**Background**

A sports retail chain sells table tennis tables under its own name. It wants a ball launcher to sell beside them, so that home and club players can train alone. It plans 20,000 a year. Prices are talked over every year, so bought items should have at least two possible sources. The chain already stocks a 12 V, 36 W mains adapter with a 5.5 × 2.1 mm plug, and the launcher must use it.

**Goals**

- Hold 100 balls and deliver up to 60 a minute.
- Throw at up to 15 m/s with topspin, backspin or sidespin to either side.
- Spread shots by itself over 1.3 m of width at the far end line.
- Let the user aim at least 15° up and down.
- Let the player set ball speed, spin, feed rate and sweep without opening the machine.
- Release the ball 200 to 300 mm above the playing surface with the outlet level, as from a bat.

**Constraints**

- Balls: 40.0 to 40.6 mm, 2.7 g, often dusty.
- Table: 2,740 × 1,525 mm, top 12 to 25 mm thick, with 50 mm of free underside at the end edge. Fitting needs no tools and leaves no marks.
- No part higher than 400 mm above the playing surface, so that a child can refill it, and none further than 250 mm in over the table, at any setting.
- Mass up to 4 kg with control and adapter, without balls.
- Indoor use. Dust and bits of broken ball must come out with a common screwdriver.
- Factory cost: 45 euros, adapter included.
- The maker has an assembly hall and a tool room, and buys from regional moulders, foundries, press and machine shops, welders, extruders, rubber firms and electronics assemblers.

# The design

**What the table and the ball ask for**

Placed 87 mm in from the end edge, a turning head is 2.65 m from the far end line. A spread of 1.3 m needs atan(0.65 / 2.65) = 13.8° each way. A hundred balls weigh only 0.27 kg but need about 7 litres. The working loads are therefore small: the clamp's own force, a queue of balls that must not lock, and the weight of the throwing head.

**Where the balls wait**

A bowl above the head would feed by gravity. The barrel lies at 243 mm and its top at about 270. From feeder floor to rim I need 237 mm, so the rim would stand near 500 mm, over the 400 limit. The bowl goes behind the table's edge instead, rim at 289 mm, and the balls are pushed up through a column that stands on the table.

A separate lift in the column would need a fifth motor. The cost aim rules that out: the feeder pushes each ball in, and that ball moves the whole queue.

A pushed queue must not zigzag. The column's way is 42.6 mm wide, 2 mm more than the largest ball. Two 40 mm balls can then sit only asin(2.6 / 40) = 3.7° out of line. In a 50 mm way it would be 14.5°, and much of the push would go into the walls.

**One ball at a time**

A four-pocket acetal rotor sweeps balls round a level floor. A rail below the rotor peels each one into the duct. The rotor's top is level with the tops of the pocketed balls, and a hood with a rounded edge roofs the outlet, so the next layer rides over. Two coil springs on the rotor reach 112 mm above the collar, past the bowl's shoulder, and break bridges there.

Four pockets at 18 rpm give 72 balls a minute. I estimate the need at 0.2 to 0.35 N m. The gearmotor is rated at 0.6 and limited to 0.8 N m, which is 0.8 / 0.0515 = 16 N on a ball. On a jam the controller backs the rotor off.

**Two wheels, and a head that rolls**

Three wheels would give every spin without turning the head. At 1.1 A each, with 0.45 A for the other drives, they would draw 3.75 A from a 3 A supply. Two wheels draw 2.65 A in all. Their speed difference gives the spin, and rolling the head by hand up to 90° each way gives its direction.

The tyres are 53 mm across, with a 38 mm gap, so each is pressed in 1 mm by a 40 mm ball. At the motor's unloaded 9,000 rpm the rim runs at 25 m/s. I expect about 18 m/s at the ball. That ball carries 0.44 J, while each tyre stores about 3 J, but with slip a shot slows the wheels by up to a tenth. The silicone is cured under 18 T-shaped ribs of a nylon hub, because at full speed it pulls outward with about 15 N per rib.

The two head halves are alike, one turned half a turn about the barrel. One mould makes both, and the motors on opposite sides balance the head about the roll axis. A spring-loaded ball that clicks every 45° should then hold it; its force against the leads' pull is still to be worked out.

**Swing and tilt**

A reversing motor would need end switches, or would stall at each end of every sweep. A crank that turns one way bounds the travel by itself: 6 mm of throw at 21 mm from the swing axis gives asin(6 / 21) = 16.6° each way. The motor's 0.15 N m is 25 N at the pin. At its shortest lever of 15 mm that turns the yoke with 0.37 N m. Reversing a head of about 0.45 kg, 85 mm out, 30 times a minute takes some 0.02 N m; the rest is for friction and leads. Two 4 mm steel pins about 60 mm apart carry the head, with some 6 N sideways on each.

Tilt is set at rest. The head pulls with about 0.45 × 9.81 × 0.056 = 0.25 N m. A thumb screw turned with 0.15 N m squeezes a rubber washer with 190 N; at 6.2 mm and a friction of 0.7 that holds 0.8 N m.

**Keeping the clamp's force out of the base**

A hand's 2 N m on the M6 screw, mostly lost under its 30 mm foot, gives about 430 N. Through an ABS base that force would act for years and the plastic would creep. One piece of 4 mm steel therefore forms the lower jaw, an upright bolted to the column, and two wings that carry the base. The force acts 25 mm from the upright's middle. That gives 94 MPa over its 44 mm width, tension included, and about 105 MPa at the lower bolt hole, against a yield of 235. The column's ABS foot still has to take it, so a steel nut plate, nearly as wide as the foot, spreads the bolts' pull over the back wall. Pulled down, the plate settles on the foot's floor, close above the sole. Creep there isn't worked out yet, and may call for thicker walls.

The base, bowl and balls weigh about 17 N and hang 114 mm behind the edge, a moment of 2 N m about the sole's rear edge. The clamp holds 430 × 0.020 = 8.6 N m there.

**Materials and processes at 20,000 a year**

This volume pays for injection moulds and press dies. The shells are ABS with walls mostly 2 to 2.5 mm thick and drafted, which serves both the mass and the cost. The column is split along its middle plane, since a one-piece moulding can't be cored round two elbows. The ball guides are moulded into the halves, so there is no separate tube. The bowl is smoked polycarbonate, so the ball level shows. The yoke is glass-filled nylon, as its thin cheeks and crank tail are loaded. The roll sleeve is acetal, because the head slides on it. The crank is die-cast zinc in one piece with its pin.

**Bought parts and wiring**

Motors, potentiometers, screws, levelling foot and star nut are common sizes. Four dials on a wired box set the upper wheel, lower wheel, feed rate and swing. The controller reads each motor's current through a shunt and stops a stalled motor, so there are no other sensors. Its program isn't part of this design yet.

A six-core cord runs to the base, and a four-core harness goes on round the column to a board under its cap. The wheel leads hang in open loops, which give the slack for swing, tilt and roll. Where a wrong plug would do harm, the header has another size or number of ways.

**Assembly and service**

The base is filled from above and closed with four screws from below. The upper column is built lying on its right side, so that lower column, board and yoke stay in place until the left half is on. Then come bracket, base, head, leads, cap and bowl.

A door with one screw in the column's foot lets out dust and fragments. Two screws free the head from the yoke, and four open it to reach the wheels.

**Check against the brief**

- 100 balls: met. The bowl holds 7.5 litres to the rim, less 0.2 for the stirrers; half filled by volume, that is about 104 of the largest balls, and the queue holds some nine more.
- Balls of 40.0 to 40.6 mm: met, 41.2 mm at the narrowest, between the head's guides.
- 60 a minute: to be tested with a full queue; the rotor's rate is 72.
- 15 m/s: to be tested; it depends on slip at the tyres.
- Spin directions: met, by rolling the head. Settings without opening the machine: met for speed, spin and feed rate. The sweep's dial changes only its pace, as the crank fixes its width; the buyer must say whether that is enough.
- 1.3 m spread: met. The nominal 16.6° gives 1.58 m; play at the crank pin takes up to half a degree.
- Aim 15° up and down: met, 20°.
- Release height: met, 243 mm.
- Table top 12 to 25 mm: met, 7 to 35 mm. Free underside: met, 41 mm used.
- No tools: met. No marks: to be tested on soft tops; rubber bears above and a nylon foot below. The foot turns as it tightens, so it may need a swivelling pad.
- Height: met, about 345 mm with the head tilted up and rolled 45°. Reach over the table: met, about 215 mm at the worst setting.
- Mass: 3.2 kg estimated, to be weighed.
- Adapter: met in steady play, 2.65 A × 12 V = 32 W of 36; the box's jack takes its plug. The controller must limit wheel surges.
- Clearing dust and fragments: to be tested with broken balls. What falls into the column's foot comes out through the door; bits under the feeder's hood mean opening the base.
- 45 euros: not costed. The like head halves, the pushed queue, the moulded-in guides and sensing by shunts alone serve it.
- Two sources: to be confirmed; the common sizes serve it.

Weak spots, all open: very dirty balls may lock the queue when the head is swung fully aside; if tests show it, the yoke's guides must change. A whole ball stuck in the column means taking off both base and head; I have to ask the buyer about that. The swing drive has no slip clutch and relies on the controller; a stall in mid-sweep puts 0.4 / 0.006 = 67 N on the crank pin, and one near the sweep's ends more, which the yoke's tail must be shown to bear. The lead loops are exposed and need a guard against snagging. Fingers can reach the tyres through the muzzle, which needs a guard too.

design.py (build123d, millimetres) builds the pieces and their assembly, and ends with product, the parts list, where each made piece names the folder of its shop programs. Part 1 of 3:

FILE: design.py
import math
from bisect import bisect
from functools import cache

from build123d import *


# Heights count from the playing surface, y from the table's edge; the muzzle points to -y.
TABLE = 105  # the table is left out, and its playing surface lies just high enough for the clamp to open
BALL_D = 40  # ITTF ball
WAY = 21.3  # half the width of the ball's way: close, so that the pushed queue can't zigzag and lock
DRAFT = 0.6
WALL = 2

# Bosses for tapping screws ST2.9 and ST2.2
BOSS_D, PILOT_D, CLEAR_D, SINK_D = 6.4, 2.3, 3.2, 6
SMALL_BOSS_D, SMALL_PILOT_D, SMALL_CLEAR_D, SMALL_SINK_D = 5.4, 1.8, 2.4, 4.6
SCREW_GRIP = 9.5
COLUMN_BOSS_D, DOWEL_D, DOWEL_H = 7.2, 5.1, 1.8  # hollow dowels on the column's bosses line its halves up

# Base, about the feeder's axis
FEED_Y = 114
BASE_R, BASE_FRONT_HALF, BASE_CORNER_R = 96.5, 88, 10
BASE_WALL, BASE_DRAFT, BASE_FLOOR = 2.5, 1.5, 3
SEAM_Z, DECK_Z, DECK_EDGE_R, TUB_EDGE_R = 55, 67, 6, 4
LIP_H, LIP_INSET = 2, 1.3
COLLAR_R, COLLAR_Z, COLLAR_DRAFT, COLLAR_EDGE_R = 88, 110, 2, 6
FAIRING_Z, FAIRING_HALF = 97, 28
SOCKET_X, SOCKET_Z, SOCKET_W, SOCKET_H, SOCKET_L, SOCKET_BEZEL = -58, 47, 9, 16, 16, 1
POST_RING, POST_ANGLE = 86.5, 50
POSTS = [(s * x, y) for x, y in ((70, -88), (POST_RING * math.cos(math.radians(POST_ANGLE)), POST_RING * math.sin(math.radians(POST_ANGLE)))) for s in (-1, 1)]
POST_D, POST_BORE, POST_SEAT = 10.2, 7.4, 47.5
TONGUE_HALF, TONGUE_TOP, COLUMN_BOLT_Z = 22, 47, (18, 38)  # the table bracket's upright, to which the column is bolted
RECESS_DEPTH, GUSSET_X = 8.2, (-40, 40)
NUT_PLATE_T, NUT_PLATE_Y, NUT_PLATE_Z, NUT_PLATE_HALF, NUT_COLLAR_H = 3, -2.25, (3.8, 48), (13.8, 22.8), 1.2
NUT_PLATE_PILOT_D, NUT_PLATE_PILOT_AT = 4.5, (10, 28)  # for the die's pilots
CORD_ANGLE, GROMMET_HOLE, CORD_D = 115, 8, 4.5
CORD_Z = SEAM_Z - GROMMET_HOLE / 2
BOARD_T = 1.6
JUNCTION_AT, JUNCTION_Z, JUNCTION_SIZE, JUNCTION_HOLE_Y = (-50, -22), 10, (32, 56), 23

# Feeder
PAN_Z, FLOOR_Z, PAN_TOP, PAN_WALL, PAN_FRONT = 50, 52, 94, 2.2, 4 - FEED_Y
ORBIT_R, POCKETS, POCKET_R, FLANK_R, FLANK_SWEEP = 51.5, 4, 21.5, 16, 7
DUCT_AIM, DUCT_BEND_R = 100, 45
DUCT_ANGLE = math.degrees(math.asin(ORBIT_R / DUCT_AIM))
DUCT_TANGENT = DUCT_BEND_R * math.tan(math.radians(DUCT_ANGLE / 2))
DUCT_RUN = DUCT_AIM * math.cos(math.radians(DUCT_ANGLE)) - DUCT_TANGENT
DUCT_OFFSET = WAY - 0.4 + PAN_WALL / 2  # a little closer than the column's mouth
POT_R, POT_Z, RAIL_Z = 22, 64, 69
ROTOR_R, ROTOR_Z, ROTOR_TOP, ROTOR_WELL_D = 70, 70, FLOOR_Z + BALL_D, 7
ROTOR_H = ROTOR_TOP - ROTOR_Z
HOOD_RING, HOOD_ANGLES, HOOD_INNER_R, HOOD_EDGE_R = 77, (175, 300), 26.5, 0.8
STIRRER_X, STIRRER_D, STIRRER_WIRE, STIRRER_L, STIRRER_GRIP, STIRRER_SEAT_H, STIRRER_PEG_H = 19, 12, 2, 130, 0.2, 8, 12
FEED_MOTOR_D, FEED_MOTOR_PCD, FEED_SHAFT_D, FEED_SHAFT_FLAT, FEED_SHAFT_L = 37, 31, 6, 2.5, 21  # 37 mm gearmotor face
FEED_SHAFT_END = POT_Z - WALL + FEED_SHAFT_L - ROTOR_Z

# Bowl: corners of its outer profile (radius, height above the collar, rounding)
BOWL_PROFILE = [(76, 0, 0), (83, 53, 14), (134, 76, 50), (138.5, 168, 40), (142, 179, 0)]
BOWL_WALL, SPIGOT_R, SPIGOT_H, SPIGOT_WALL = 2.5, 74.8, 11, 2.2

# Column: side views are (y, z), front views (half width, z)
COLUMN_HALF, COLUMN_FRONT, COLUMN_BACK, COLUMN_EDGE_R = 26, -84, -28, 2
FOOT_HALF, FOOT_FRONT, FOOT_Z, SOLE_T, SOLE_R = 16, -73, 40, 1.5, 3
JOINT_Z, NECK_Z, NECK_WALL, REVEAL = 156, 184, 1.8, 0.6
NECK_RELIEF, NECK_RELIEF_HALF = 0.4, 20  # the upper column bears on the neck only at its stiff corners
ARM_Z = 107
LOWER_SIDE = [(0, SOLE_T), (0, ARM_Z), (-16, ARM_Z), (COLUMN_BACK, 122), (COLUMN_BACK, JOINT_Z), (COLUMN_FRONT, JOINT_Z), (COLUMN_FRONT, FOOT_Z), (FOOT_FRONT, SOLE_T)]
CHEST_HALF, FLARE_Z, CHEST_Z, SHOULDER_Z = 34, 172, 206, 272
CHEST_FRONT, BREAST_Z, NAPE_Z = -92, (167, 211), 277
CAP_Z, TOP_Z, TOP_HALF, TOP_BACK = 284, 311, 23, -42
LABEL_W, LABEL_H, LABEL_Z, LABEL_T, LABEL_R = 48, 62, 123, 0.3, 2
DOOR_HALF, DOOR_Z, DOOR_SCREW_Z, DOOR_TAB_R, DOOR_CORNER_R = 21, (41, 72), 76, 5.5, 2.5
DOOR_RIB_X, DOOR_RIB_W, DOOR_RIB_H, NAIL_NOTCH = (-10, 0, 10), 1.4, 0.3, (10, 3.5)
LOWER_SCREWS = [(-79.2, 88, 22.5), (-9, 102.2, 22.5), (-60, 13, 12.5), (-20, 13, 12.5)]  # y, z, seat of the head
UPPER_SCREWS = [(-85.6, 200, 12.5), (-32.8, 243, 12.5), (-87.2, 279, 12.5)]
UPPER_RELIEF = 10  # the upper screws grip this far past the seam
CABLE_D, LEADS_Y, LEADS_X = 3.5, -39, 30.6  # three leads enter the column's right side, under the cap
BUSH_NECK, BUSH_FLANGE_W, BUSH_FLANGE_T, BUSH_TAIL = 5.5, 8.5, 1.5, 6
LEADS_Z = [CAP_Z - BUSH_NECK * (i + 0.5) for i in range(3)]  # upper wheel, lower wheel, harness
AXIS_Z = 243  # the barrel's centre line
DUCT_Z, RISER_Y, LOWER_BEND_R, UPPER_BEND_R = 73, COLUMN_BACK - WALL - NECK_WALL - WAY, 49, 40
GUIDE_T, GUIDE_OVER = 1.9, 8  # guide walls reach past the seam, so that the ball rolls on none
WINDOW_HALF_H = 30.5

# Swing drive
SWING_Y, CRANK_Y, CRANK_THROW = -87, -66, 6
SWING_RANGE = round(math.degrees(math.asin(CRANK_THROW / (CRANK_Y - SWING_Y))), 1)
CRANK_Z, CRANK_T, CRANK_HUB, CRANK_PIN_D, CRANK_PIN_L, TAIL_HALF = 270, 3, 6.5, 4, 3.4, 8
PLATE_Z, PLATE_T, PLATE_Y, PLATE_HALF = 277.5, 1.2, (-81, -46), 29.3
EAR_X, EAR_W, EAR_TIP, EAR_BEND_R, CAP_SCREW_Y, CAP_SCREW_Z, CAP_SEAT = 21, 10, 3.5, 1.2, -60, 303, 22.8
SWING_MOTOR_D, SWING_MOTOR_L, SWING_MOTOR_PILOT_D, SWING_MOTOR_HOLE_X, SWING_MOTOR_HOLE_D, SWING_SHAFT_D, SWING_SHAFT_FLAT = 32, 26, 8, 11.5, 2.8, 4, 1.5
HEAD_BOARD_Z, HEAD_BOARD_Y, HEAD_BOARD_HALF = 260, (-51, -32), 31

# Yoke and sleeve: Z runs forward along the barrel, Y up
YOKE_HALF_W, YOKE_HALF_H, YOKE_WALL, YOKE_BACK, YOKE_FRONT = 28.8, 26.7, 2.8, 4, 23
YOKE_WAY, YOKE_RAMP, ROOF_R, ROOF_PITCH, ROOF_BACK = 22, 8, 21.6, 7, 11
TILT_REACH, TILT_RANGE, CHEEK_R = 29, 20, 8.7
PIVOT_D, PIVOT_L, PIVOT_SEAT, PIVOT_FACE = 4, 8, 25, 29.7
CHEEK_IN, CHEEK_OUT, WASHER_T = 26.3, 28.6, 0.8
GRIP_BORE, GRIP_D, GRIP_T, GRIP_SQUEEZE = 8, 16, 1.5, 0.2  # the tilt lock's rubber washer
PAD_X, STUB_X, SHOULDER_D, SHOULDER_L = CHEEK_IN + GRIP_SQUEEZE - GRIP_T, CHEEK_IN - 0.5, 5, 3
INSERT_D, INSERT_GRIP = 5, 0.08  # heat-set insert M4
SLEEVE_BORE_R, SLEEVE_R, SLEEVE_BACK, SLEEVE_FRONT = 21.3, 24.1, 4.2, 38
FLANGE_R, FLANGE_Z, FLANGE_T = 29.6, 12.8, 2.5
DETENT_Z, DETENT_BALL_D, DETENT_FLOOR, DETENT_STEP = 16.3, 4, 22.9, 45
NOTCH_R, NOTCH_HALF_ANGLE = 31.2, 55
DETENT_X = NOTCH_R - DETENT_BALL_D / 2 / math.sin(math.radians(NOTCH_HALF_ANGLE))
DETENT_SPRING_D, DETENT_WIRE, DETENT_FREE = 3.8, 0.45, 5.4
DETENT_FITTED = round(DETENT_X - DETENT_BALL_D / 2 - DETENT_FLOOR, 1)
STOP_PIN_Z, STOP_PIN_D, STOP_PIN_L, STOP_PIN_R, ROLL_RANGE = 22.2, 3, 12, 24.7, 90
LEAF_Z, LEAF_SCREW_Y, LEAF_T, LEAF_W, LEAF_BEND_R, LEAF_PILOT = 17.5, 25.8, 0.15, 6, 1.2, 7
LEAF_LEGS, LEAF_BENDS = (5.5, 16.5, 2.2), (76, 47)  # straight lengths and turns
LEAF_END_Y = 28.6
KNOB_D, KNOB_L, KNOB_NECK_D, KNOB_NECK_L, KNOB_SHANK, KNOB_CHAMFER = 13, 11, 9, 4, 8, 0.5
KNOB_M, KNOB_PITCH, KNOB_THREAD, KNOB_EASED = 4, 0.7, 5.5, 180

# Head: distances ahead of the tilt axis
RING_R, RING_BACK, RING_FRONT, RING_BORE_R, RING_LIP_R = 32.3, 10.5, 26, 29.9, 27.5
STEP_R, STEP_FRONT, RING_EDGE_R = 29, 29, 1
BARREL_R, BARREL_BORE_R = 26.5, 24.2
GUIDE_R, GUIDE_Y, GUIDE_Z = 20.6, 15.1, 14.8  # six ribs centre the ball between the wheels
MUZZLE_R, MUZZLE_BORE_R, MUZZLE_BACK, MUZZLE_FRONT = 28.3, 23, 83, 90
SPIN_RING_D, SPIN_RING_BORE, SPIN_RING_T = 56.2, 46.2, 0.8
WHEEL_REACH, WHEEL_RISE = 56.5, 45.5
HOUSING_R, HOUSING_HALF, HOUSING_EDGE_R, HOUSING_WALL = 29.5, 17, 3, 1.8
LUG_BACK, LUG_RISE, BLOCK_FRONT, BLOCK_RISE = 11.5, 45, 88.5, 33
HEAD_SCREWS, HEAD_SEAT = [(-15.8, 37.5), (-84.6, 29.3)], 9
TUBE_R, TUBE_END, CAP_L, EAR_RING, CAP_EAR_H, CAP_CABLE_Z = 16, 41, 19.5, 18.2, 10, 12
MOTOR_D, MOTOR_L, MOTOR_FACE, MOTOR_HOLE_X, MOTOR_PILOT_D, MOTOR_SHAFT_D = 27.7, 38, 11.5, 8, 10, 2.3  # RS-385 face
VENT_D, VENT_Y, CAP_VENT_X = 4, 9, 7  # cooling air enters under the cap, and leaves through the motor's seat and the muzzle
TYRE_GAP, WHEEL_W, TYRE_T = 38, 16, 3
TYRE_R = WHEEL_RISE - TYRE_GAP / 2
RIM_R = TYRE_R - TYRE_T
KEYS, KEY_HEAD, KEY_STEM, KEY_T = 18, 4, 1.6, 1.2  # T-shaped ribs across the rim
ROOT_R = RIM_R - 2 * KEY_T

# Table clamp
BRACKET_W, BRACKET_T, BRACKET_BEND_R, BRACKET_BACK, JAW_Z, JAW_FRONT = 108, 4, 4, 66, -47, -41
BRACKET_CORNER_R, BRACKET_HOLE, BOLT_HOLE, BRACKET_SLOT, SLOT_Z = 10, 5, 4.5, 4, -12
BRACKET_SCREWS = [(x, y) for y in (22, 54) for x in GUSSET_X]
CLAMP_Y, CLAMP_HOLE, TABLE_T, CLAMP_SCREW_L, CLAMP_PAD_D, CLAMP_PAD_H = -23, 8.7, 25, 50, 30, 8

# Knob box
BOX_L, BOX_W, BOX_H, BOX_SEAM, BOX_CORNER_R, BOX_DRAFT = 144, 62, 30, 14, 8, 2
CONTROL_Z, CONTROL_X, CONTROL_HALF_W = 8, (-36, 60), 25
BOX_SCREWS = [(x, y) for x in (-31, 55) for y in (-20, 20)]
DIALS = [(-24 + 24 * i, -9) for i in range(4)]
DIAL_D, DIAL_Z, DIAL_H, DIAL_FLANGE_D, DIAL_DRAFT = 16, 26.5, 15.5, 18.4, 2
POT_SHAFT_L, POT_SHAFT_D, POT_SHAFT_FLAT = 30, 6, 1.5  # 9 mm potentiometer, 6 mm flatted shaft
SWITCH_AT, LAMP_AT, JACK_Y = (-54, 12), (-36 + 12, 16), -14


def polar(radius, angle, centre=(0, 0)):
    return (centre[0] + radius * math.cos(math.radians(angle)), centre[1] + radius * math.sin(math.radians(angle)))


def lean(height, angle=DRAFT):
    """How far a drafted wall moves over that height."""
    return height * math.tan(math.radians(angle))


# ---------------------------------------------------------------- sketches and drafted features


def polygon(points, inset=0):
    with BuildSketch() as sketch:
        Polygon(*points, align=None)
        if inset:
            offset(amount=-inset, kind=Kind.INTERSECTION)
    return sketch.sketch


def rectangle(x0, y0, x1, y1, radius=0):
    with BuildSketch() as sketch:
        with Locations(((x0 + x1) / 2, (y0 + y1) / 2)):
            Rectangle(abs(x1 - x0), abs(y1 - y0))
        if radius:
            fillet(sketch.vertices(), radius)
    return sketch.sketch


def flatted(diameter, flat):
    """A D-shaft's section, its flat that far from the axis."""
    with BuildSketch() as sketch:
        Circle(diameter / 2)
        with Locations((flat + diameter / 2, 0)):
            Rectangle(diameter, diameter, mode=Mode.SUBTRACT)
    return sketch.sketch


def prism(outline, z0, z1, draft=DRAFT, edge=0):
    """The outline at z0, drawn to z1 and narrowing by the draft; edge rounds the far end."""
    face = outline.faces()[0]
    with BuildPart() as solid:
        extrude(face if face.normal_at().Z > 0 else -face, amount=abs(z1 - z0), taper=draft)
        if edge:
            fillet(solid.faces().sort_by(Axis.Z)[-1].edges(), edge)
        if z1 < z0:
            mirror(about=Plane.XY, mode=Mode.REPLACE)
    return solid.part.moved(Location((0, 0, z0)))


def peg(at, diameter, z0, z1, draft=DRAFT, edge=0):
    """A round boss or core pin: that diameter at z0, narrowing toward z1."""
    height, foot = abs(z1 - z0), (Align.CENTER, Align.CENTER, Align.MIN)
    with BuildPart(Plane((at[0], at[1], z0), x_dir=(1, 0, 0), z_dir=(0, 0, z1 - z0))) as solid:
        if draft:
            Cone(diameter / 2, diameter / 2 - lean(height, draft), height, align=foot)
        else:
            Cylinder(diameter / 2, height, align=foot)
        if edge:
            fillet(solid.faces().sort_by(Axis.Z)[-1 if z1 > z0 else 0].edges(), edge)
    return solid.part


def pilot(at, diameter, mouth, floor):
    """A drafted hole for a tapping screw, of that diameter where the screw grips."""
    return peg(at, diameter + lean(min(abs(floor - mouth), SCREW_GRIP)), mouth, floor)


def passage(at, diameter, wide, narrow):
    """A drafted hole of that diameter at its narrow end."""
    return peg(at, diameter + 2 * lean(abs(narrow - wide)), wide, narrow)


def rod(start, end, diameter):
    way = Vector(end) - Vector(start)
    return Solid.make_cylinder(diameter / 2, way.length, Plane(start, z_dir=way))


def block(x0, y0, z0, x1, y1, z1):
    return Solid.make_box(abs(x1 - x0), abs(y1 - y0), abs(z1 - z0), Plane((min(x0, x1), min(y0, y1), min(z0, z1))))


def arc(centre, radius, start, end):
    return Edge.make_three_point_arc(*(polar(radius, a, centre) for a in (start, (start + end) / 2, end)))


def line(start, end):
    return Edge.make_line(start, end)


def rib(path, thickness, root, tip):
    """A wall along a chain of lines and arcs, that thick at its root."""
    return prism(Face(Wire(path).offset_2d(thickness / 2)), root, tip)


def turned(profile):
    """A body of revolution about Z from (radius, z) corners."""
    with BuildPart() as solid:
        with BuildSketch(Plane.XZ):
            Polygon(*profile, align=None)
        revolve(axis=Axis.Z)
    return solid.part


# ---------------------------------------------------------------- base and feeder


def base_plan(inset=0):
    """Square in front, round behind."""
    corner = (BASE_FRONT_HALF, -FEED_Y)
    touch = math.degrees(math.atan2(corner[1], corner[0]) + math.acos(BASE_R / math.hypot(*corner)))
    with BuildSketch() as plan:
        with BuildLine():
            Polyline(polar(BASE_R, 180 - touch), (-corner[0], corner[1]), corner, polar(BASE_R, touch))
            CenterArc((0, 0), BASE_R, touch, 180 - 2 * touch)
        make_face()
        fillet(plan.vertices().group_by(Axis.Y)[0], BASE_CORNER_R)
        if inset:
            offset(amount=-inset)
    return plan.sketch


def tub_notches():
    """The ball's way, the socket's window and the cord's notch, all open to the seam."""
    top = SEAM_Z + LIP_H + 1
    cord = [prism(rectangle(BASE_R - 6, -GROMMET_HOLE / 2 - lean(top - CORD_Z), BASE_R + 4, GROMMET_HOLE / 2 + lean(top - CORD_Z)), top, CORD_Z), rod((BASE_R - 5.9, 0, CORD_Z), (BASE_R + 3.9, 0, CORD_Z), GROMMET_HOLE)]
    return [prism(rectangle(-WAY - 1.7, -FEED_Y - 5, WAY + 1.7, -FEED_Y + 8), top, PAN_Z), *[solid.rotate(Axis.Z, CORD_ANGLE) for solid in cord],
            prism(rectangle(SOCKET_X - SOCKET_W / 2 - lean(top - SOCKET_Z), -FEED_Y - 5, SOCKET_X + SOCKET_W / 2 + lean(top - SOCKET_Z), -FEED_Y + 5), top, SOCKET_Z - SOCKET_H / 2)]


def tub_recess(wall=0):
    """Room behind the column for the bracket's upright and the heads of its bolts, with that much wall round it."""
    half, top = TONGUE_HALF + 0.3 + wall + lean(TONGUE_TOP), TONGUE_TOP + 0.5 + wall
    return prism(rectangle(-half, -FEED_Y - 5, half, -FEED_Y + RECESS_DEPTH + wall), 0, top)


def make_base_tub():
    bosses = [(x, y - FEED_Y) for x, y in BRACKET_SCREWS]
    stands = [(JUNCTION_AT[0], JUNCTION_AT[1] + s * JUNCTION_HOLE_Y) for s in (-1, 1)]
    with BuildPart() as room:
        add(prism(base_plan(BASE_WALL), SEAM_Z, BASE_FLOOR, BASE_DRAFT, TUB_EDGE_R - 2))
        # The recess's walls, bracket bosses with their gussets and ribs, posts and board stands
        add(tub_recess(BASE_WALL), mode=Mode.SUBTRACT)
        for x in GUSSET_X:
            add(rib([line((x, -FEED_Y), (x, bosses[-1][1]))], 2.2, 1, PAN_Z - 2) - Plane((0, -FEED_Y + 8, PAN_Z - 2), z_dir=(0, 2, 3)) * block(-200, -200, 0, 200, 200, 200), mode=Mode.SUBTRACT)
        for x, y in bosses:
            add(peg((x, y), 8.8, 1, 18.5), mode=Mode.SUBTRACT)
        for x, y in bosses[::2]:
            add(rib([line((x, y), (-x, y))], 1.8, 1, 13), mode=Mode.SUBTRACT)
        for at in POSTS:
            add(peg(at, POST_D, 0, PAN_Z), mode=Mode.SUBTRACT)
        for at in stands:
            add(peg(at, BOSS_D, 1, JUNCTION_Z), mode=Mode.SUBTRACT)
    with BuildPart() as tub:
        add(prism(base_plan(), SEAM_Z, 0, BASE_DRAFT, TUB_EDGE_R))
        add(prism(base_plan(LIP_INSET), SEAM_Z, SEAM_Z + LIP_H, 0))
        add(prism(base_plan(BASE_WALL), SEAM_Z, SEAM_Z + LIP_H, 0), mode=Mode.SUBTRACT)
        add([room.part, tub_recess(), *tub_notches()], mode=Mode.SUBTRACT)
        for at in POSTS:
            add([peg(at, POST_BORE, 0, POST_SEAT), peg(at, CLEAR_D, POST_SEAT, PAN_Z, 0)], mode=Mode.SUBTRACT)
        add([pilot(at, 3.5, 0, 16) for at in bosses], mode=Mode.SUBTRACT)
        add([pilot(at, PILOT_D, JUNCTION_Z, 1.5) for at in stands], mode=Mode.SUBTRACT)
    return tub.part


def lid_body(inset):
    """Deck, collar, and the fairing that covers the duct to the column."""
    nose, reach = (FAIRING_HALF, -FEED_Y + 0.2), COLLAR_R - 2
    touch = math.degrees(math.atan2(nose[1], nose[0]) + math.acos(reach / math.hypot(*nose)))
    fairing = polygon([(-nose[0], nose[1]), nose, polar(reach, touch), polar(reach, 180 - touch)], inset)
    with BuildPart() as body:
        add(prism(base_plan(inset), SEAM_Z, DECK_Z - inset, BASE_DRAFT, DECK_EDGE_R - inset))
        add(peg((0, 0), 2 * (COLLAR_R - inset), DECK_Z - 6, COLLAR_Z - inset, COLLAR_DRAFT, COLLAR_EDGE_R - inset))
        add(prism(fairing, SEAM_Z, FAIRING_Z - inset, 1, 3.5 - inset))
        add(prism(rectangle(inset - COLUMN_HALF, nose[1] + inset, COLUMN_HALF - inset, -COLLAR_R + 14), FAIRING_Z - 8, ARM_Z - inset, 1, 3 - inset).moved(Location((0, lean(FAIRING_Z - 8 - SEAM_Z, 1), 0))))
    return body.part


def lid_notch():
    return prism(rectangle(-WAY - 1.7, -FEED_Y - 5, WAY + 1.7, -FEED_Y + 6), SEAM_Z, PAN_TOP + 0.3, 1)


def make_base_lid():
    with BuildPart() as room:
        add(lid_body(BASE_WALL))
        add(peg((0, 0), 2 * (SPIGOT_R + 2.6), COLLAR_Z, COLLAR_Z - SPIGOT_H + 1), mode=Mode.SUBTRACT)  # the bowl's socket
        for at in POSTS:
            add(peg(at, BOSS_D + 2 * lean(COLLAR_Z - FLOOR_Z), COLLAR_Z, FLOOR_Z), mode=Mode.SUBTRACT)
    with BuildPart() as lid:
        add(lid_body(0))
        add(room.part, mode=Mode.SUBTRACT)
        add([peg(at, BOSS_D + 2 * lean(SEAM_Z - FLOOR_Z), SEAM_Z, FLOOR_Z) for at in POSTS])
        add(prism(base_plan(LIP_INSET - 0.2), SEAM_Z, SEAM_Z + LIP_H + 0.2, 0) - prism(base_plan(BASE_WALL + 1), SEAM_Z, SEAM_Z + LIP_H + 0.2, 0), mode=Mode.SUBTRACT)
        add(peg((0, 0), 2 * (SPIGOT_R + 0.3), COLLAR_Z, COLLAR_Z - SPIGOT_H), mode=Mode.SUBTRACT)
        add(lid_notch(), mode=Mode.SUBTRACT)
        add([pilot(at, PILOT_D, FLOOR_Z, DECK_Z - 2.4) for at in POSTS], mode=Mode.SUBTRACT)
    return lid.part


def duct_point(beside, along):
    """A place by the duct, which leaves the balls' orbit on a tangent; beside counts away from the rotor."""
    return polar(along, DUCT_ANGLE - 90, polar(ORBIT_R + beside, 180 + DUCT_ANGLE))


def duct_wall(beside, start):
    radius = DUCT_BEND_R - beside
    return [line(duct_point(beside, start), duct_point(beside, DUCT_RUN)), arc((-DUCT_BEND_R, -DUCT_AIM - DUCT_TANGENT), radius, DUCT_ANGLE, math.degrees(math.asin(4 / radius)))]


def make_feeder_pan():
    """The floor on which the rotor sweeps the balls into the duct."""
    ring = ORBIT_R + DUCT_OFFSET
    fork = math.sqrt(ring**2 - (ORBIT_R - DUCT_OFFSET) ** 2)
    fork_angle = 180 + DUCT_ANGLE + math.degrees(math.asin(fork / ring)) - 360
    with BuildPart() as pan:
        with BuildSketch(Plane.XY.offset(PAN_Z)):
            Circle(ring + 2.5)
            Polygon(duct_point(WAY + 4, 0), (-WAY - 4, PAN_FRONT), (WAY + 4, PAN_FRONT), (WAY + 4, -ring + 10), align=None)
            for at in POSTS + [polar(HOOD_RING, a) for a in HOOD_ANGLES]:
                with Locations((at[0] / 2, at[1] / 2)):
                    SlotCenterToCenter(math.hypot(*at), 9, rotation=math.degrees(math.atan2(at[1], at[0])))
        extrude(amount=FLOOR_Z - PAN_Z)
        add(rib([arc((0, 0), ring, fork_angle + 0.5, 180 + DUCT_ANGLE), *duct_wall(DUCT_OFFSET, 0)], PAN_WALL, FLOOR_Z, PAN_TOP))
        add(rib(duct_wall(-DUCT_OFFSET, fork), PAN_WALL, FLOOR_Z, PAN_TOP))
        add(rib([line(duct_point(-DUCT_OFFSET, 0), duct_point(-DUCT_OFFSET, fork + 2))], PAN_WALL - 0.3, FLOOR_Z, RAIL_Z))  # peels the ball from its pocket
        add(peg((0, 0), 2 * POT_R, FLOOR_Z, POT_Z, 1, 1.5))
        add(peg((0, 0), 2 * (POT_R - WALL), PAN_Z, POT_Z - WALL, 1), mode=Mode.SUBTRACT)
        add(peg((0, 0), 12.2, POT_Z - WALL, POT_Z, 0), mode=Mode.SUBTRACT)
        add([peg(polar(FEED_MOTOR_PCD / 2, a), CLEAR_D, POT_Z - WALL, POT_Z, 0) for a in (0, 120, 240)], mode=Mode.SUBTRACT)
        for at in [polar(HOOD_RING, a) for a in HOOD_ANGLES]:
            add(peg(at, BOSS_D + 1, FLOOR_Z, PAN_TOP))
            add([peg(at, 4.2, PAN_Z, PAN_TOP - 11), pilot(at, PILOT_D, PAN_TOP, PAN_TOP - 11)], mode=Mode.SUBTRACT)
        add([peg(at, CLEAR_D, PAN_Z, FLOOR_Z, 0) for at in POSTS], mode=Mode.SUBTRACT)
    return pan.part


def make_feeder_hood():
    """Roofs the outlet and the duct, so that one ball leaves at a time; the balls above ride over its rounded edge."""
    first, last, outer = HOOD_ANGLES[0] - 4, HOOD_ANGLES[1] + 4, HOOD_RING + 3.5
    with BuildPart() as hood:
        with BuildSketch(Plane.XY.offset(PAN_TOP)) as plan:
            with BuildLine():
                inner = CenterArc((0, 0), HOOD_INNER_R, first, last - first)
                rim = CenterArc((0, 0), outer, first, last - first)
                Line(inner @ 0, rim @ 0)
                Line(inner @ 1, rim @ 1)
            make_face()
            add(rectangle(-DUCT_OFFSET, PAN_FRONT, DUCT_OFFSET, -ORBIT_R))
            fillet(plan.vertices(), 2)
        extrude(amount=WALL)
        fillet(hood.faces().sort_by(Axis.Z)[0].edges() + hood.faces().sort_by(Axis.Z)[-1].edges(), HOOD_EDGE_R)
        add([peg(polar(HOOD_RING, a), CLEAR_D, PAN_TOP, PAN_TOP + WALL, 0) for a in HOOD_ANGLES], mode=Mode.SUBTRACT)
    return hood.part


def rotor_plan(inset):
    """Each arm's driving flank sweeps back, so that it pushes its ball out along the rail and pinches none against it."""
    pocket, flank, rim, seat = POCKET_R + inset, FLANK_R - inset, ROTOR_R - inset, (ORBIT_R, 0)
    centre = polar(POCKET_R + FLANK_R, -90 - FLANK_SWEEP, seat)
    reach, mouth = math.hypot(*centre), math.degrees(math.asin(pocket / rim))
    tip = math.degrees(math.atan2(centre[1], centre[0]) + math.acos((reach**2 + rim**2 - flank**2) / (2 * reach * rim)))
    start = math.degrees(math.atan2(polar(rim, tip)[1] - centre[1], polar(rim, tip)[0] - centre[0]))
    arm = [arc((0, 0), rim, mouth - 360 / POCKETS, tip), arc(centre, flank, start, 90 - FLANK_SWEEP), arc(seat, pocket, 270 - FLANK_SWEEP, 90), line((ORBIT_R, pocket), polar(rim, mouth))]
    with BuildSketch() as plan:
        add(Face(Wire([edge.rotate(Axis.Z, 360 / POCKETS * i) for i in range(POCKETS) for edge in arm])))
        fillet(plan.vertices().filter_by(lambda v: abs(math.hypot(v.X, v.Y) - rim) < 0.01), 4 - inset)
    return plan.sketch


def rotor_well(wall=0):
    return peg((0, 0), ROTOR_WELL_D + 2 * wall, ROTOR_H, FEED_SHAFT_END + WALL - wall)


def make_feed_rotor():
    """A star wheel with four pockets, on the gearmotor's flatted shaft. Its top is level with the pocketed balls', so the next layer lies above the hood's edge."""
    pegs, seat = [(s * STIRRER_X, 0) for s in (-1, 1)], STIRRER_D - 2 * STIRRER_WIRE + STIRRER_GRIP
    seat_top, peg_top = ROTOR_H + STIRRER_SEAT_H, ROTOR_H + STIRRER_PEG_H
    with BuildPart() as rotor:
        add(prism(rotor_plan(0), 0, ROTOR_H, 1, 1.5))
        add(prism(rotor_plan(WALL), 0, ROTOR_H - WALL, 1), mode=Mode.SUBTRACT)
        add(peg((0, 0), FEED_SHAFT_D + 5, ROTOR_H - WALL, 1))
        add(prism(flatted(FEED_SHAFT_D + 0.1, FEED_SHAFT_FLAT + 0.05), 1, FEED_SHAFT_END, 0), mode=Mode.SUBTRACT)
        add([rotor_well(), peg((0, 0), CLEAR_D, FEED_SHAFT_END, ROTOR_H, 0)], mode=Mode.SUBTRACT)
        add([peg(at, seat, ROTOR_H, seat_top, 0) + peg(at, seat, seat_top, peg_top, 5, 1) for at in pegs])
        add([peg(at, 4, ROTOR_H - WALL, peg_top - WALL) for at in pegs], mode=Mode.SUBTRACT)
    return rotor.part


def make_stirrer():
    """A coil spring, twisted onto a peg of the rotor, that stands up through the neck and past the bowl's shoulder.
    The crown of a bridge of balls there, 34 mm off the axis and 84 above the collar, lies 11 mm in its way."""
    return turned([(STIRRER_D / 2 - STIRRER_WIRE, 0), (STIRRER_D / 2, 0), (STIRRER_D / 2, STIRRER_L), (STIRRER_D / 2 - STIRRER_WIRE, STIRRER_L)])


def bowl_line(inset):
    """The bowl's profile from collar to rim, as (radius, height)."""
    with BuildLine() as profile:
        Polyline(*[(r, z) for r, z, _ in BOWL_PROFILE])
        for r, z, rounding in BOWL_PROFILE[1:-1]:
            fillet(profile.vertices().sort_by_distance((r, z, 0))[0], rounding)
    return profile.wire().offset_2d(inset, side=Side.LEFT, closed=False) if inset else profile.wire()


def make_bowl():
    outer, inner = bowl_line(0), bowl_line(BOWL_WALL)
    (foot, rim), (throat, lip) = (sorted((edge @ 0, edge @ 1), key=lambda p: p.Y) for edge in (outer, inner))
    spigot = SPIGOT_R - lean(SPIGOT_H)
    with BuildPart() as bowl:
        with BuildSketch(Plane.XZ):
            with BuildLine():
                add(outer.edges() + inner.edges())
                Line(rim, lip)
                Polyline(foot, (SPIGOT_R, 0), (spigot, -SPIGOT_H), (spigot - SPIGOT_WALL, -SPIGOT_H), throat)  # spigot in the collar
            make_face()
        revolve(axis=Axis.Z)
    return bowl.part


def make_table_bracket():
    """One piece of sheet steel that closes the clamp: a jaw under the table, an upright for the column, and two wings on which the base stands."""
    t, r, wing = BRACKET_T, BRACKET_BEND_R, TONGUE_HALF + BRACKET_SLOT
    with BuildPart() as bracket:
        with BuildSketch(Plane.YZ) as section:
            Polygon((BRACKET_BACK, 0), (0, 0), (0, JAW_Z), (JAW_FRONT, JAW_Z), (JAW_FRONT, JAW_Z - t), (t, JAW_Z - t), (t, -t), (BRACKET_BACK, -t), align=None)
            for corner, radius in (((0, 0), r + t), ((t, -t), r), ((0, JAW_Z), r), ((t, JAW_Z - t), r + t)):
                fillet(section.vertices().sort_by_distance((*corner, 0))[0], radius)
        extrude(amount=BRACKET_W / 2, both=True)
        add(block(-wing, 0, SLOT_Z + BRACKET_SLOT / 2, wing, BRACKET_BACK, 0), mode=Mode.SUBTRACT)
        ends = bracket.edges().filter_by(Axis.Z).group_by(Axis.Y)
        fillet(ends[0] + ends[-1], BRACKET_CORNER_R)
        with BuildSketch(Plane.XZ) as upright:
            add(rectangle(-TONGUE_HALF, SLOT_Z, TONGUE_HALF, TONGUE_TOP))
            fillet(upright.vertices().group_by(Axis.Y)[-1], t)
        extrude(amount=-t)
        add([rod((x, 0, SLOT_Z + BRACKET_SLOT / 2), (x, t, SLOT_Z + BRACKET_SLOT / 2), BRACKET_SLOT) for x in (BRACKET_SLOT / 2 - wing, wing - BRACKET_SLOT / 2)], mode=Mode.SUBTRACT)
        add([rod((0, 0, z), (0, t, z), BOLT_HOLE) for z in COLUMN_BOLT_Z], mode=Mode.SUBTRACT)
        add([peg(at, BRACKET_HOLE, 0, -t, 0) for at in BRACKET_SCREWS], mode=Mode.SUBTRACT)
        add(peg((0, CLAMP_Y), CLAMP_HOLE - 0.05, JAW_Z, JAW_Z - t, 0), mode=Mode.SUBTRACT)
    return bracket.part


# ---------------------------------------------------------------- column
# Its halves lie as they are moulded: X along the machine's y, Y up, Z out from the seam.


def across(front_view):
    """A front view (half width, height), drawn through the column from back to front."""
    with BuildPart() as solid:
        with BuildSketch(Plane.YZ):
            Polygon(*[(z, x) for x, z in front_view], align=None)
        extrude(amount=150, both=True)
    return solid.part


def skin(side_view, front_view, inset, draft=DRAFT):
    """Half a column between its side and front views; the outermost one has rounded edges."""
    outline = front_view + [(-x, z) for x, z in reversed(front_view)]
    corners = polygon(outline, inset).wire().order_edges()
    with BuildPart() as body:
        add(prism(polygon(side_view, inset), 0, CHEST_HALF + 1, draft))
        add(across([((e @ 0).X, (e @ 0).Y) for e in corners]), mode=Mode.INTERSECT)
        if not inset:
            flanks = [e for f in body.faces() if f.normal_at().Z > 0.5 for e in f.edges()]
            fillet([e for e in flanks if sum(e.is_same(other) for other in flanks) == 1], COLUMN_EDGE_R)
    return body.part


@cache
def lower_body(inset):
    slope = (COLUMN_HALF - FOOT_HALF) / FOOT_Z
    return skin(LOWER_SIDE, [(FOOT_HALF - 10 * slope, -10), (COLUMN_HALF, FOOT_Z), (COLUMN_HALF, JOINT_Z + 10)], inset)


def shoulder(z):
    """Half width and back of the column's sloping top at that height."""
    return CHEST_HALF + (TOP_HALF - CHEST_HALF) * (z - SHOULDER_Z) / (TOP_Z - SHOULDER_Z), COLUMN_BACK + (TOP_BACK - COLUMN_BACK) * (z - NAPE_Z) / (TOP_Z - NAPE_Z)


@cache
def upper_body(inset):
    """The upper column, longer than it is at both ends."""
    low, high = JOINT_Z - 12, CAP_Z + 12
    half, back = shoulder(high)
    side = [(COLUMN_BACK, low), (COLUMN_BACK, NAPE_Z), (back, high), (CHEST_FRONT, high), (CHEST_FRONT, BREAST_Z[1]), (COLUMN_FRONT, BREAST_Z[0]), (COLUMN_FRONT, low)]
    return skin(side, [(COLUMN_HALF, low - 10), (COLUMN_HALF, FLARE_Z), (CHEST_HALF, CHEST_Z), (CHEST_HALF, SHOULDER_Z), (shoulder(high + 10)[0], high + 10)], inset)


def storey(low, high):
    return prism(rectangle(-100, low, 0, high), 0, CHEST_HALF + 2)


def bosses(screws, side):
    """Screw bosses from the side wall to the seam; the screws' heads lie in the left half."""
    posts = [peg((y, z), COLUMN_BOSS_D + 2 * lean(CHEST_HALF), CHEST_HALF, 0) for y, z, _ in screws]
    return posts + [peg((y, z), SINK_D + 3.4, CHEST_HALF, seat - WALL) for y, z, seat in screws if side < 0]


def dowels(screws):
    return [peg((y, z), DOWEL_D, 0, -DOWEL_H, 0, 0.5) for y, z, _ in screws]


def dowel_sockets(screws):
    return [peg((y, z), DOWEL_D + 0.1, 0, DOWEL_H + 0.3, 0) for y, z, _ in screws]


def boss_holes(screws, side, room, relief=0.5):
    """Pilots down to the right half's wall; in the left half, passages and sinks for the heads."""
    if side > 0:
        return [hole for y, z, _ in screws for hole in (pilot((y, z), PILOT_D, relief, CHEST_HALF) & room, passage((y, z), CLEAR_D - 0.2, -DOWEL_H, relief))]
    return [hole for y, z, seat in screws for hole in (passage((y, z), CLEAR_D - 0.1, 0, seat), passage((y, z), SINK_D, CHEST_HALF, seat))]


def nut_trap(y0, y1, z, flats):
    """The walls round a nut that lies on the seam, and the pocket between them."""
    return (prism(rectangle(y0 - 1.8, z - flats / 2 - 1.8, y1 + 1.8, z + flats / 2 + 1.8), COLUMN_HALF, 0),
            prism(rectangle(y0, z - flats / 2 - 0.1, y1, z + flats / 2 + 0.1), 0, COLUMN_HALF))


def door_plan(gap):
    """The door through which dust and bits of ball are cleared from the foot, with the tab for its screw, as (x, z); top and bottom lean with the column's draft."""
    low, high, half, tab = DOOR_Z[0] + gap, DOOR_Z[1] - gap, DOOR_HALF - gap, DOOR_TAB_R - gap
    rise = lean(half, 1)
    with BuildSketch() as plan:
        Polygon((0, low), (half, low + rise), (half, high - rise), (0, high), (-half, high - rise), (-half, low + rise), align=None)
        fillet(plan.vertices().filter_by(lambda v: abs(v.X) > 1), DOOR_CORNER_R - gap)
        with Locations((0, DOOR_SCREW_Z - 3)):
            SlotCenterToCenter(6, 2 * tab, rotation=90)
    return plan.sketch


def doorway(depth):
    with BuildPart() as opening:
        extrude(Plane((COLUMN_FRONT + depth, 0, 0), x_dir=(0, 0, 1), z_dir=(-1, 0, 0)) * door_plan(0), amount=depth + 4, dir=(-1, 0, 0))
    return opening.part


def lower_openings():
    """The ball's way in and out, the door's opening and the bolt holes, all open to the seam."""
    return [prism(rectangle(-WALL - 1, PAN_Z - 0.3, 4, PAN_TOP + 0.6), 0, WAY + 0.4), upper_body(WALL + NECK_WALL) & storey(JOINT_Z - WALL - 1, NECK_Z + 3), doorway(WALL),
            rod((COLUMN_FRONT, DOOR_SCREW_Z, 0), (COLUMN_FRONT + 11, DOOR_SCREW_Z, 0), 3.4), *[rod((2, z, 0), (-WALL - 1, z, 0), BOLT_HOLE) for z in COLUMN_BOLT_Z]]


def lower_half(side):
    """Foot, lower elbow and riser, with a flared neck that the upper column clamps."""
    bend = (RISER_Y + LOWER_BEND_R, DUCT_Z + LOWER_BEND_R)

    def way(radius, start, top):
        return [line((start, bend[1] - radius), (bend[0], bend[1] - radius)), arc(bend, radius, 270, 180), line((bend[0] - radius, bend[1]), (bend[0] - radius, top))]

    trap, pocket = nut_trap(COLUMN_FRONT + 3.6, COLUMN_FRONT + 6.4, DOOR_SCREW_Z, 5.5)
    (toe, sill, _), (heel, _, _) = LOWER_SCREWS[2:]
    keeper = NUT_PLATE_Y - NUT_PLATE_T - 1.1
    with BuildPart() as room:
        add([lower_body(WALL), doorway(WALL + 1)])
        # Ball guides, bosses, ribs on the floor and in front of the nut plate, and the door's nut trap, ledge and jambs
        add(rib(way(LOWER_BEND_R, -1, JOINT_Z), GUIDE_T, COLUMN_HALF, WAY), mode=Mode.SUBTRACT)
        add(rib(way(LOWER_BEND_R - WAY - GUIDE_T / 2, -1, bend[1] + 6), GUIDE_T + 0.3, COLUMN_HALF, 0), mode=Mode.SUBTRACT)
        add(prism(polygon([(COLUMN_BACK - 1, JOINT_Z - 22), (COLUMN_BACK - 1, JOINT_Z), (RISER_Y + WAY - 0.1, JOINT_Z), (RISER_Y + WAY - 0.1, JOINT_Z - WALL - 1)]), COLUMN_HALF, 0), mode=Mode.SUBTRACT)  # ramp up to the neck
        add([*bosses(LOWER_SCREWS, side), trap], mode=Mode.SUBTRACT)
        add([rib([line((y, 1), (y, sill))], 1.8, COLUMN_HALF, 0) for y in (toe, (toe + heel) / 2, heel, keeper)], mode=Mode.SUBTRACT)
        add(rib([line((keeper, 1), (keeper, NUT_PLATE_Z[1] - 3))], 1.8, COLUMN_HALF, 10), mode=Mode.SUBTRACT)
        add(prism(rectangle(COLUMN_FRONT + 1, DOOR_Z[0] - 1, COLUMN_FRONT + 4, DOOR_Z[0] + 2), COLUMN_HALF, 0), mode=Mode.SUBTRACT)
        add(prism(rectangle(COLUMN_FRONT + 1, DOOR_Z[0] - 8, COLUMN_FRONT + 4.6, DOOR_Z[1] + 6), COLUMN_HALF, DOOR_HALF - 2.5), mode=Mode.SUBTRACT)
    with BuildPart() as half:
        add(lower_body(0))
        add(upper_body(WALL) & storey(JOINT_Z - 1, NECK_Z))
        add(room.part, mode=Mode.SUBTRACT)
        add(pocket & lower_body(WALL), mode=Mode.SUBTRACT)
        add(lower_openings(), mode=Mode.SUBTRACT)
        guide = RISER_Y - WAY - GUIDE_T
        add([prism(rectangle(CHEST_FRONT, z - 1, guide + (0.5 if side > 0 else -0.4), z + 1), COLUMN_HALF, 0) & upper_body(WALL + NECK_WALL / 2) for z in (FLARE_Z, NECK_Z - 3.5)])  # stiffen the neck
        add(rib([line((RISER_Y, JOINT_Z - 5), (RISER_Y, NECK_Z - 1.2))], GUIDE_T, COLUMN_HALF, WAY) & upper_body(WALL + NECK_WALL / 2))  # the side guide runs on through the neck
        if side > 0:
            add(dowels(LOWER_SCREWS))
            add(rib(way(LOWER_BEND_R + WAY + GUIDE_T / 2, -WALL - 1.6, NECK_Z - 2), GUIDE_T, COLUMN_HALF - WALL - 0.5, -GUIDE_OVER))
            add(rib(way(LOWER_BEND_R + WAY + GUIDE_T / 2, -WALL - 1.6, JOINT_Z - 2), GUIDE_T, COLUMN_HALF - 1, COLUMN_HALF - WALL - 0.5))
        add(boss_holes(LOWER_SCREWS, side, lower_body(WALL)), mode=Mode.SUBTRACT)
        if side < 0:
            add(dowel_sockets(LOWER_SCREWS), mode=Mode.SUBTRACT)
            mirror(about=Plane.XY, mode=Mode.REPLACE)
    return half.part


def make_lower_column_right():
    return lower_half(1)


def make_lower_column_left():
    return lower_half(-1)


def nut_plate_plan():
    """Its corners, which follow the foot's taper."""
    (low, high), (narrow, wide) = NUT_PLATE_Z, NUT_PLATE_HALF
    right = [(narrow, low), (wide, FOOT_Z), (wide, high)]
    return right + [(-x, z) for x, z in reversed(right)]


def make_nut_plate():
    """Takes the column's two bolts, and spreads the clamp's pull to the side walls."""
    bolts = [(0, z) for z in COLUMN_BOLT_Z]
    with BuildPart() as plate:
        with BuildSketch() as plan:
            Polygon(*nut_plate_plan(), align=None)
            fillet(plan.vertices(), NUT_PLATE_T / 2)
        extrude(amount=NUT_PLATE_T)
        add([peg(at, 4 + NUT_PLATE_T, NUT_PLATE_T, NUT_PLATE_T + NUT_COLLAR_H, 0) for at in bolts])  # collars, tapped M4
        with Locations(*bolts):
            Hole(2)
        with Locations(NUT_PLATE_PILOT_AT):
            Hole(NUT_PLATE_PILOT_D / 2)
    return plate.part


def window():
    return prism(rectangle(CHEST_FRONT - 4, AXIS_Z - WINDOW_HALF_H, CHEST_FRONT + WALL + 1, AXIS_Z + WINDOW_HALF_H), 0, CHEST_HALF - WALL)


def lead_seat(wall=0):
    """A pocket in the sloping shoulder, with that much wall round it, on whose upright floor the leads' bushes bear."""
    half = BUSH_FLANGE_W / 2 + 0.4 + wall
    return prism(rectangle(LEADS_Y - half, LEADS_Z[-1] - BUSH_NECK / 2 - 0.2 - wall, LEADS_Y + half, CAP_Z + 4), CHEST_HALF, LEADS_X - wall)

def upper_half(side):
    """The upper elbow, the seats of the swing pivots, grooves for the motor plate and the head board, and on the right the leads' slot."""
    bend = (RISER_Y - UPPER_BEND_R, AXIS_Z - UPPER_BEND_R)

    def way(radius, end):
        return [line((bend[0] + radius, NECK_Z + 1.5), (bend[0] + radius, bend[1])), arc(bend, radius, 0, end)]

    inner = (bend[0] + UPPER_BEND_R - WAY - GUIDE_T / 2, bend[1])
    grooves = [(*PLATE_Y, PLATE_Z, PLATE_T, PLATE_HALF), (*HEAD_BOARD_Y, HEAD_BOARD_Z, BOARD_T, HEAD_BOARD_HALF)]
    depth, play = (7, 0) if side > 0 else (4, 0.1)  # the right grooves wedge plate and board upright while the left half is set on
    seats = [(AXIS_Z + s * (PIVOT_FACE - 0.05), AXIS_Z + s * (PIVOT_FACE + 3.6)) for s in (-1, 1)]  # with their draft they leave the yoke 0.5 of end float
    shelf = sum(seats[0]) / 2 - 0.3
    with BuildPart() as room:
        add(upper_body(WALL))
        # Ball guides, bosses, pivot seats and grooves
        add(rib(way(UPPER_BEND_R, 58), GUIDE_T, CHEST_HALF, WAY), mode=Mode.SUBTRACT)
        add(rib(way(inner[0] - bend[0], 32), GUIDE_T + 0.3, CHEST_HALF, 0), mode=Mode.SUBTRACT)
        add(bosses(UPPER_SCREWS, side) + [lead_seat(WALL)] * (side > 0), mode=Mode.SUBTRACT)
        # The lower pivot's seat is braced to the back wall, and boxed in with the inner guide
        add(rib([line((SWING_Y, shelf), (COLUMN_BACK - 1, shelf))], 2.6, CHEST_HALF, WAY + 1), mode=Mode.SUBTRACT)
        add(rib([line((SWING_Y, shelf), (polar(inner[0] - bend[0], 30, bend)[0], shelf))], 2.6, CHEST_HALF, 0), mode=Mode.SUBTRACT)
        add(rib([line((CHEST_FRONT + 4.5, NECK_Z + 2.2), (inner[0] - 0.3, NECK_Z + 2.2))], 2.4, CHEST_HALF, 0), mode=Mode.SUBTRACT)
        # A gusset under the motor plate braces the upper one
        add(rib([line((SWING_Y, seats[1][1] - 1.3), (PLATE_Y[1] - 2, seats[1][1] - 1.3))], 2.6, CHEST_HALF, 0) - Plane((PLATE_Y[0], 0, 0), z_dir=(1, 0, -0.9)) * block(-400, -400, 0, 400, 400, 100), mode=Mode.SUBTRACT)
        add([prism(rectangle(y0 - 2, z - 2, y1 + 2, z + t + 2), CHEST_HALF, reach - depth) for y0, y1, z, t, reach in grooves], mode=Mode.SUBTRACT)
    with BuildPart() as half:
        add(upper_body(0) & storey(JOINT_Z + REVEAL, CAP_Z))
        add(upper_body(REVEAL) & storey(JOINT_Z, JOINT_Z + 2 * REVEAL))
        add([room.part, window()], mode=Mode.SUBTRACT)
        add(upper_body(WALL - NECK_RELIEF) & prism(rectangle(-100, JOINT_Z - 1, 0, NECK_Z + 0.8), 0, NECK_RELIEF_HALF), mode=Mode.SUBTRACT)
        add([prism(rectangle(CHEST_FRONT + 1.2, z0, SWING_Y + 4.2, z1), CHEST_HALF, 0) & upper_body(WALL / 2) for z0, z1 in seats])
        add([rod((SWING_Y, z0 + (z0 - z1), 0), (SWING_Y, z1, 0), PIVOT_D + 0.2) for z0, z1 in seats], mode=Mode.SUBTRACT)
        for y0, y1, z, t, reach in grooves:
            for wide, end, draft in ((play + lean(depth + 0.2), reach + 0.2, DRAFT), (0.9, reach - depth + 1.5, 30)):  # the groove and its lead-in
                add(prism(rectangle(y0 - 0.2 - wide, z - wide, y1 + 0.2 + wide, z + t + wide), reach - depth, end, draft), mode=Mode.SUBTRACT)
        if side > 0:
            # The outer guide leaves the back wall on a tangent, and ends where the yoke's roof takes over
            centre, radius = (bend[0] + NECK_WALL, bend[1]), UPPER_BEND_R + WAY + GUIDE_T / 2
            add(rib([arc(centre, radius, 5, 71)], GUIDE_T + 0.1, CHEST_HALF - 1, 0) & upper_body(WALL / 2))
            heel = polar(radius, 21, centre)
            add(prism(polygon([polar(radius, 11, centre), (COLUMN_BACK - 1, polar(radius, 11, centre)[1]), (COLUMN_BACK - 1, heel[1]), heel]), CHEST_HALF - 1, 0))
            add(rib([arc(centre, radius, 20, 71)], GUIDE_T + 0.1 - 2 * lean(CHEST_HALF - 1), 0, -GUIDE_OVER))
            add(dowels(UPPER_SCREWS[:2]))
            add([lead_seat(), block(LEADS_Y - BUSH_NECK / 2 - 0.1, LEADS_Z[-1] - BUSH_NECK / 2, LEADS_X - WALL, LEADS_Y + BUSH_NECK / 2 + 0.1, CAP_Z, LEADS_X)], mode=Mode.SUBTRACT)  # the leads are laid in from above
        add(boss_holes(UPPER_SCREWS, side, upper_body(WALL), UPPER_RELIEF), mode=Mode.SUBTRACT)
        if side < 0:
            add(dowel_sockets(UPPER_SCREWS[:2]), mode=Mode.SUBTRACT)
            mirror(about=Plane.XY, mode=Mode.REPLACE)
    return half.part


def make_upper_column_right():
    return upper_half(1)


def make_upper_column_left():
    return upper_half(-1)


def cap_body(inset):
    with BuildPart() as body:
        for z, front in ((CAP_Z, CHEST_FRONT + 0.2), (TOP_Z - inset, CHEST_FRONT + 0.2 + lean(TOP_Z - inset - CAP_Z, 1))):
            half, back = shoulder(z)
            with BuildSketch(Plane.XY.offset(z - CAP_Z)):
                add(rectangle(-half + inset, front + inset, half - inset, back - inset, max(COLUMN_EDGE_R - inset, 0)))
        loft(ruled=True)
        if not inset:
            fillet(body.faces().sort_by(Axis.Z)[-1].edges(), 1.2)
    return body.part


def cap_screw_holes(side):
    at = lambda x: (side * x, CAP_SCREW_Y, CAP_SCREW_Z - CAP_Z)
    return [rod(at(EAR_X), at(CAP_SEAT), SMALL_CLEAR_D), rod(at(CAP_SEAT), at(CHEST_HALF), SMALL_SINK_D)]


def make_column_cap():
    rim = shoulder(CAP_Z)[0] - WALL - 0.3
    with BuildPart() as room:
        add(cap_body(WALL))
        for s in (-1, 1):
            # Pads that bear on the motor plate's ears
            add(prism(rectangle(s * (EAR_X - lean(TOP_Z - CAP_SCREW_Z)), CAP_SCREW_Y - 3.6, s * CHEST_HALF, CAP_SCREW_Y + 3.6), TOP_Z - CAP_Z, CAP_SCREW_Z - CAP_Z - 3.5), mode=Mode.SUBTRACT)
    with BuildPart() as cap:
        add(cap_body(0))
        add(room.part, mode=Mode.SUBTRACT)
        for s in (-1, 1):
            # Lugs that pilot in the column
            for y in (-74, -46):
                add(prism(rectangle(s * (rim - 2.2), y - 0.9, s * (rim + 1.5), y + 0.9), 12, 0) & cap_body(WALL / 2))
                add(prism(rectangle(s * (rim - 2.05), y - 0.75, s * rim, y + 0.75), 0, -2.5))
            add(cap_screw_holes(s), mode=Mode.SUBTRACT)
    return cap.part


def make_service_door():
    """Ribbed outside; a fingernail gets behind it through the notch in its lower edge."""
    face, (notch_w, notch_h) = WALL - 0.1, NAIL_NOTCH
    with BuildPart() as door:
        extrude(door_plan(0.25), amount=face)
        add([rib([line((x, DOOR_Z[0] + 7), (x, DOOR_Z[1] - 4))], DOOR_RIB_W, face, face + DOOR_RIB_H) for x in DOOR_RIB_X])
        extrude(rectangle(-notch_w / 2, DOOR_Z[0] - notch_h, notch_w / 2, DOOR_Z[0] + notch_h, 1.5), amount=face, mode=Mode.SUBTRACT)
        add(peg((0, DOOR_SCREW_Z), CLEAR_D, 0, WALL, 0), mode=Mode.SUBTRACT)
    return door.part


def make_label():
    with BuildPart() as label:
        extrude(rectangle(-LABEL_W / 2, -LABEL_H / 2, LABEL_W / 2, LABEL_H / 2, LABEL_R), amount=LABEL_T)
    return label.part


def make_sole():
    """The rubber under the column's foot, the clamp's upper jaw."""
    with BuildPart() as sole:
        extrude(rectangle(-FOOT_HALF + 2, FOOT_FRONT + 3, FOOT_HALF - 2, -3, SOLE_R), amount=SOLE_T)
    return sole.part


def motor_plate_plan(ear_end):
    """Four wings for the column's grooves, and between them the ears as far as ear_end."""
    front, back = (y - CRANK_Y for y in PLATE_Y)
    low, high = (CAP_SCREW_Y - CRANK_Y + s * EAR_W / 2 for s in (-1, 1))
    root = EAR_X - PLATE_T - EAR_BEND_R - 1.2
    right = [(PLATE_HALF, front), (PLATE_HALF, low - 2), (root, low - 2), (root, low), (ear_end, low), (ear_end, high), (root, high), (root, high + 2), (PLATE_HALF, high + 2), (PLATE_HALF, back)]
    return right + [(-x, y) for x, y in reversed(right)]


def make_motor_plate():
    """Carries the swing motor; its ears take the cap's screws."""
    foot, ear_y, screw_z = EAR_X - PLATE_T - EAR_BEND_R, CAP_SCREW_Y - CRANK_Y, CAP_SCREW_Z - PLATE_Z
    with BuildPart() as ear:
        with BuildSketch(Plane.XZ.offset(-ear_y)) as section:
            Polygon((foot - 1, 0), (EAR_X, 0), (EAR_X, screw_z + EAR_TIP), (EAR_X - PLATE_T, screw_z + EAR_TIP), (EAR_X - PLATE_T, PLATE_T), (foot - 1, PLATE_T), align=None)
            fillet(section.vertices().sort_by_distance((EAR_X, 0, 0))[0], EAR_BEND_R + PLATE_T)
            fillet(section.vertices().sort_by_distance((EAR_X - PLATE_T, PLATE_T, 0))[0], EAR_BEND_R)
        extrude(amount=EAR_W / 2, both=True)
        add(rod((foot, ear_y, screw_z), (EAR_X, ear_y, screw_z), SMALL_PILOT_D), mode=Mode.SUBTRACT)
        mirror(about=Plane.YZ)
    with BuildPart() as plate:
        extrude(polygon(motor_plate_plan(foot)), amount=PLATE_T, dir=(0, 0, 1))
        add(ear.part)
        add([peg((0, 0), SWING_MOTOR_PILOT_D + 0.2, 0, PLATE_T, 0), *[peg((s * SWING_MOTOR_HOLE_X, 0), SWING_MOTOR_HOLE_D, 0, PLATE_T, 0) for s in (-1, 1)]], mode=Mode.SUBTRACT)
    return plate.part


def make_crank():
    """Die-cast with its pin. The swing motor's flat turns it, retaining compound takes up the play, and the yoke's tail lies close under it."""
    with BuildPart() as crank:
        with BuildSketch() as plan:
            with Locations((CRANK_THROW / 2 - 0.5, 0)):
                SlotCenterToCenter(CRANK_THROW - 1, 8)
        add(prism(plan.sketch, 0, CRANK_T, 2))
        add([peg((0, 0), 7.6, CRANK_T, CRANK_HUB, 2), peg((CRANK_THROW, 0), CRANK_PIN_D, 0, -CRANK_PIN_L, 1, 0.4)])
        add(prism(flatted(SWING_SHAFT_D + 0.1, SWING_SHAFT_FLAT + 0.05), 0, CRANK_HUB, 0), mode=Mode.SUBTRACT)
    return crank.part


# ---------------------------------------------------------------- yoke, sleeve and head


def yoke_holes(side):
    """For the thumb screw (1) or the tilt screw's shoulder (-1), and for the swing pivot above (1) or below (-1)."""
    tilt = rod((side * (CHEEK_IN - 1), 0, TILT_REACH), (side * (CHEEK_OUT + 1), 0, TILT_REACH), (KNOB_M if side > 0 else SHOULDER_D) + 0.2)
    return tilt, rod((0, side * PIVOT_SEAT, 0), (0, side * (PIVOT_FACE + 1), 0), PIVOT_D - 0.04)


def yoke_ribs():
    """Ball guides at both sides and below; the side ones end as stops for the sleeve's pads, and so line up the tilt pivots."""
    plans = [*(rectangle(s * YOKE_WAY, -1, s * (YOKE_HALF_W - 1), 1) for s in (-1, 1)), rectangle(-1.2, -YOKE_WAY, 1.2, 1 - YOKE_HALF_H)]
    return [prism(plan, 0, end) for plan in plans for end in (TILT_REACH - GRIP_D / 2 - 0.4, -YOKE_BACK)]


def yoke_funnel():
    """Ramps the ribs' ends, on which the balls run up."""
    return turned([(0, -YOKE_BACK), (YOKE_HALF_W - YOKE_WALL - 0.4, -YOKE_BACK), (YOKE_WAY - 0.3, YOKE_RAMP + 1), (0, YOKE_RAMP + 1)])


def crank_slot():
    with BuildPart() as slot:
        with BuildSketch(Plane.XZ.offset(-YOKE_HALF_H - 0.5)):
            with Locations((0, SWING_Y - CRANK_Y)):
                SlotCenterToCenter(2 * CRANK_THROW + 1, CRANK_PIN_D + 0.2, rotation=90)
        extrude(amount=YOKE_WALL + 1)
    return slot.part
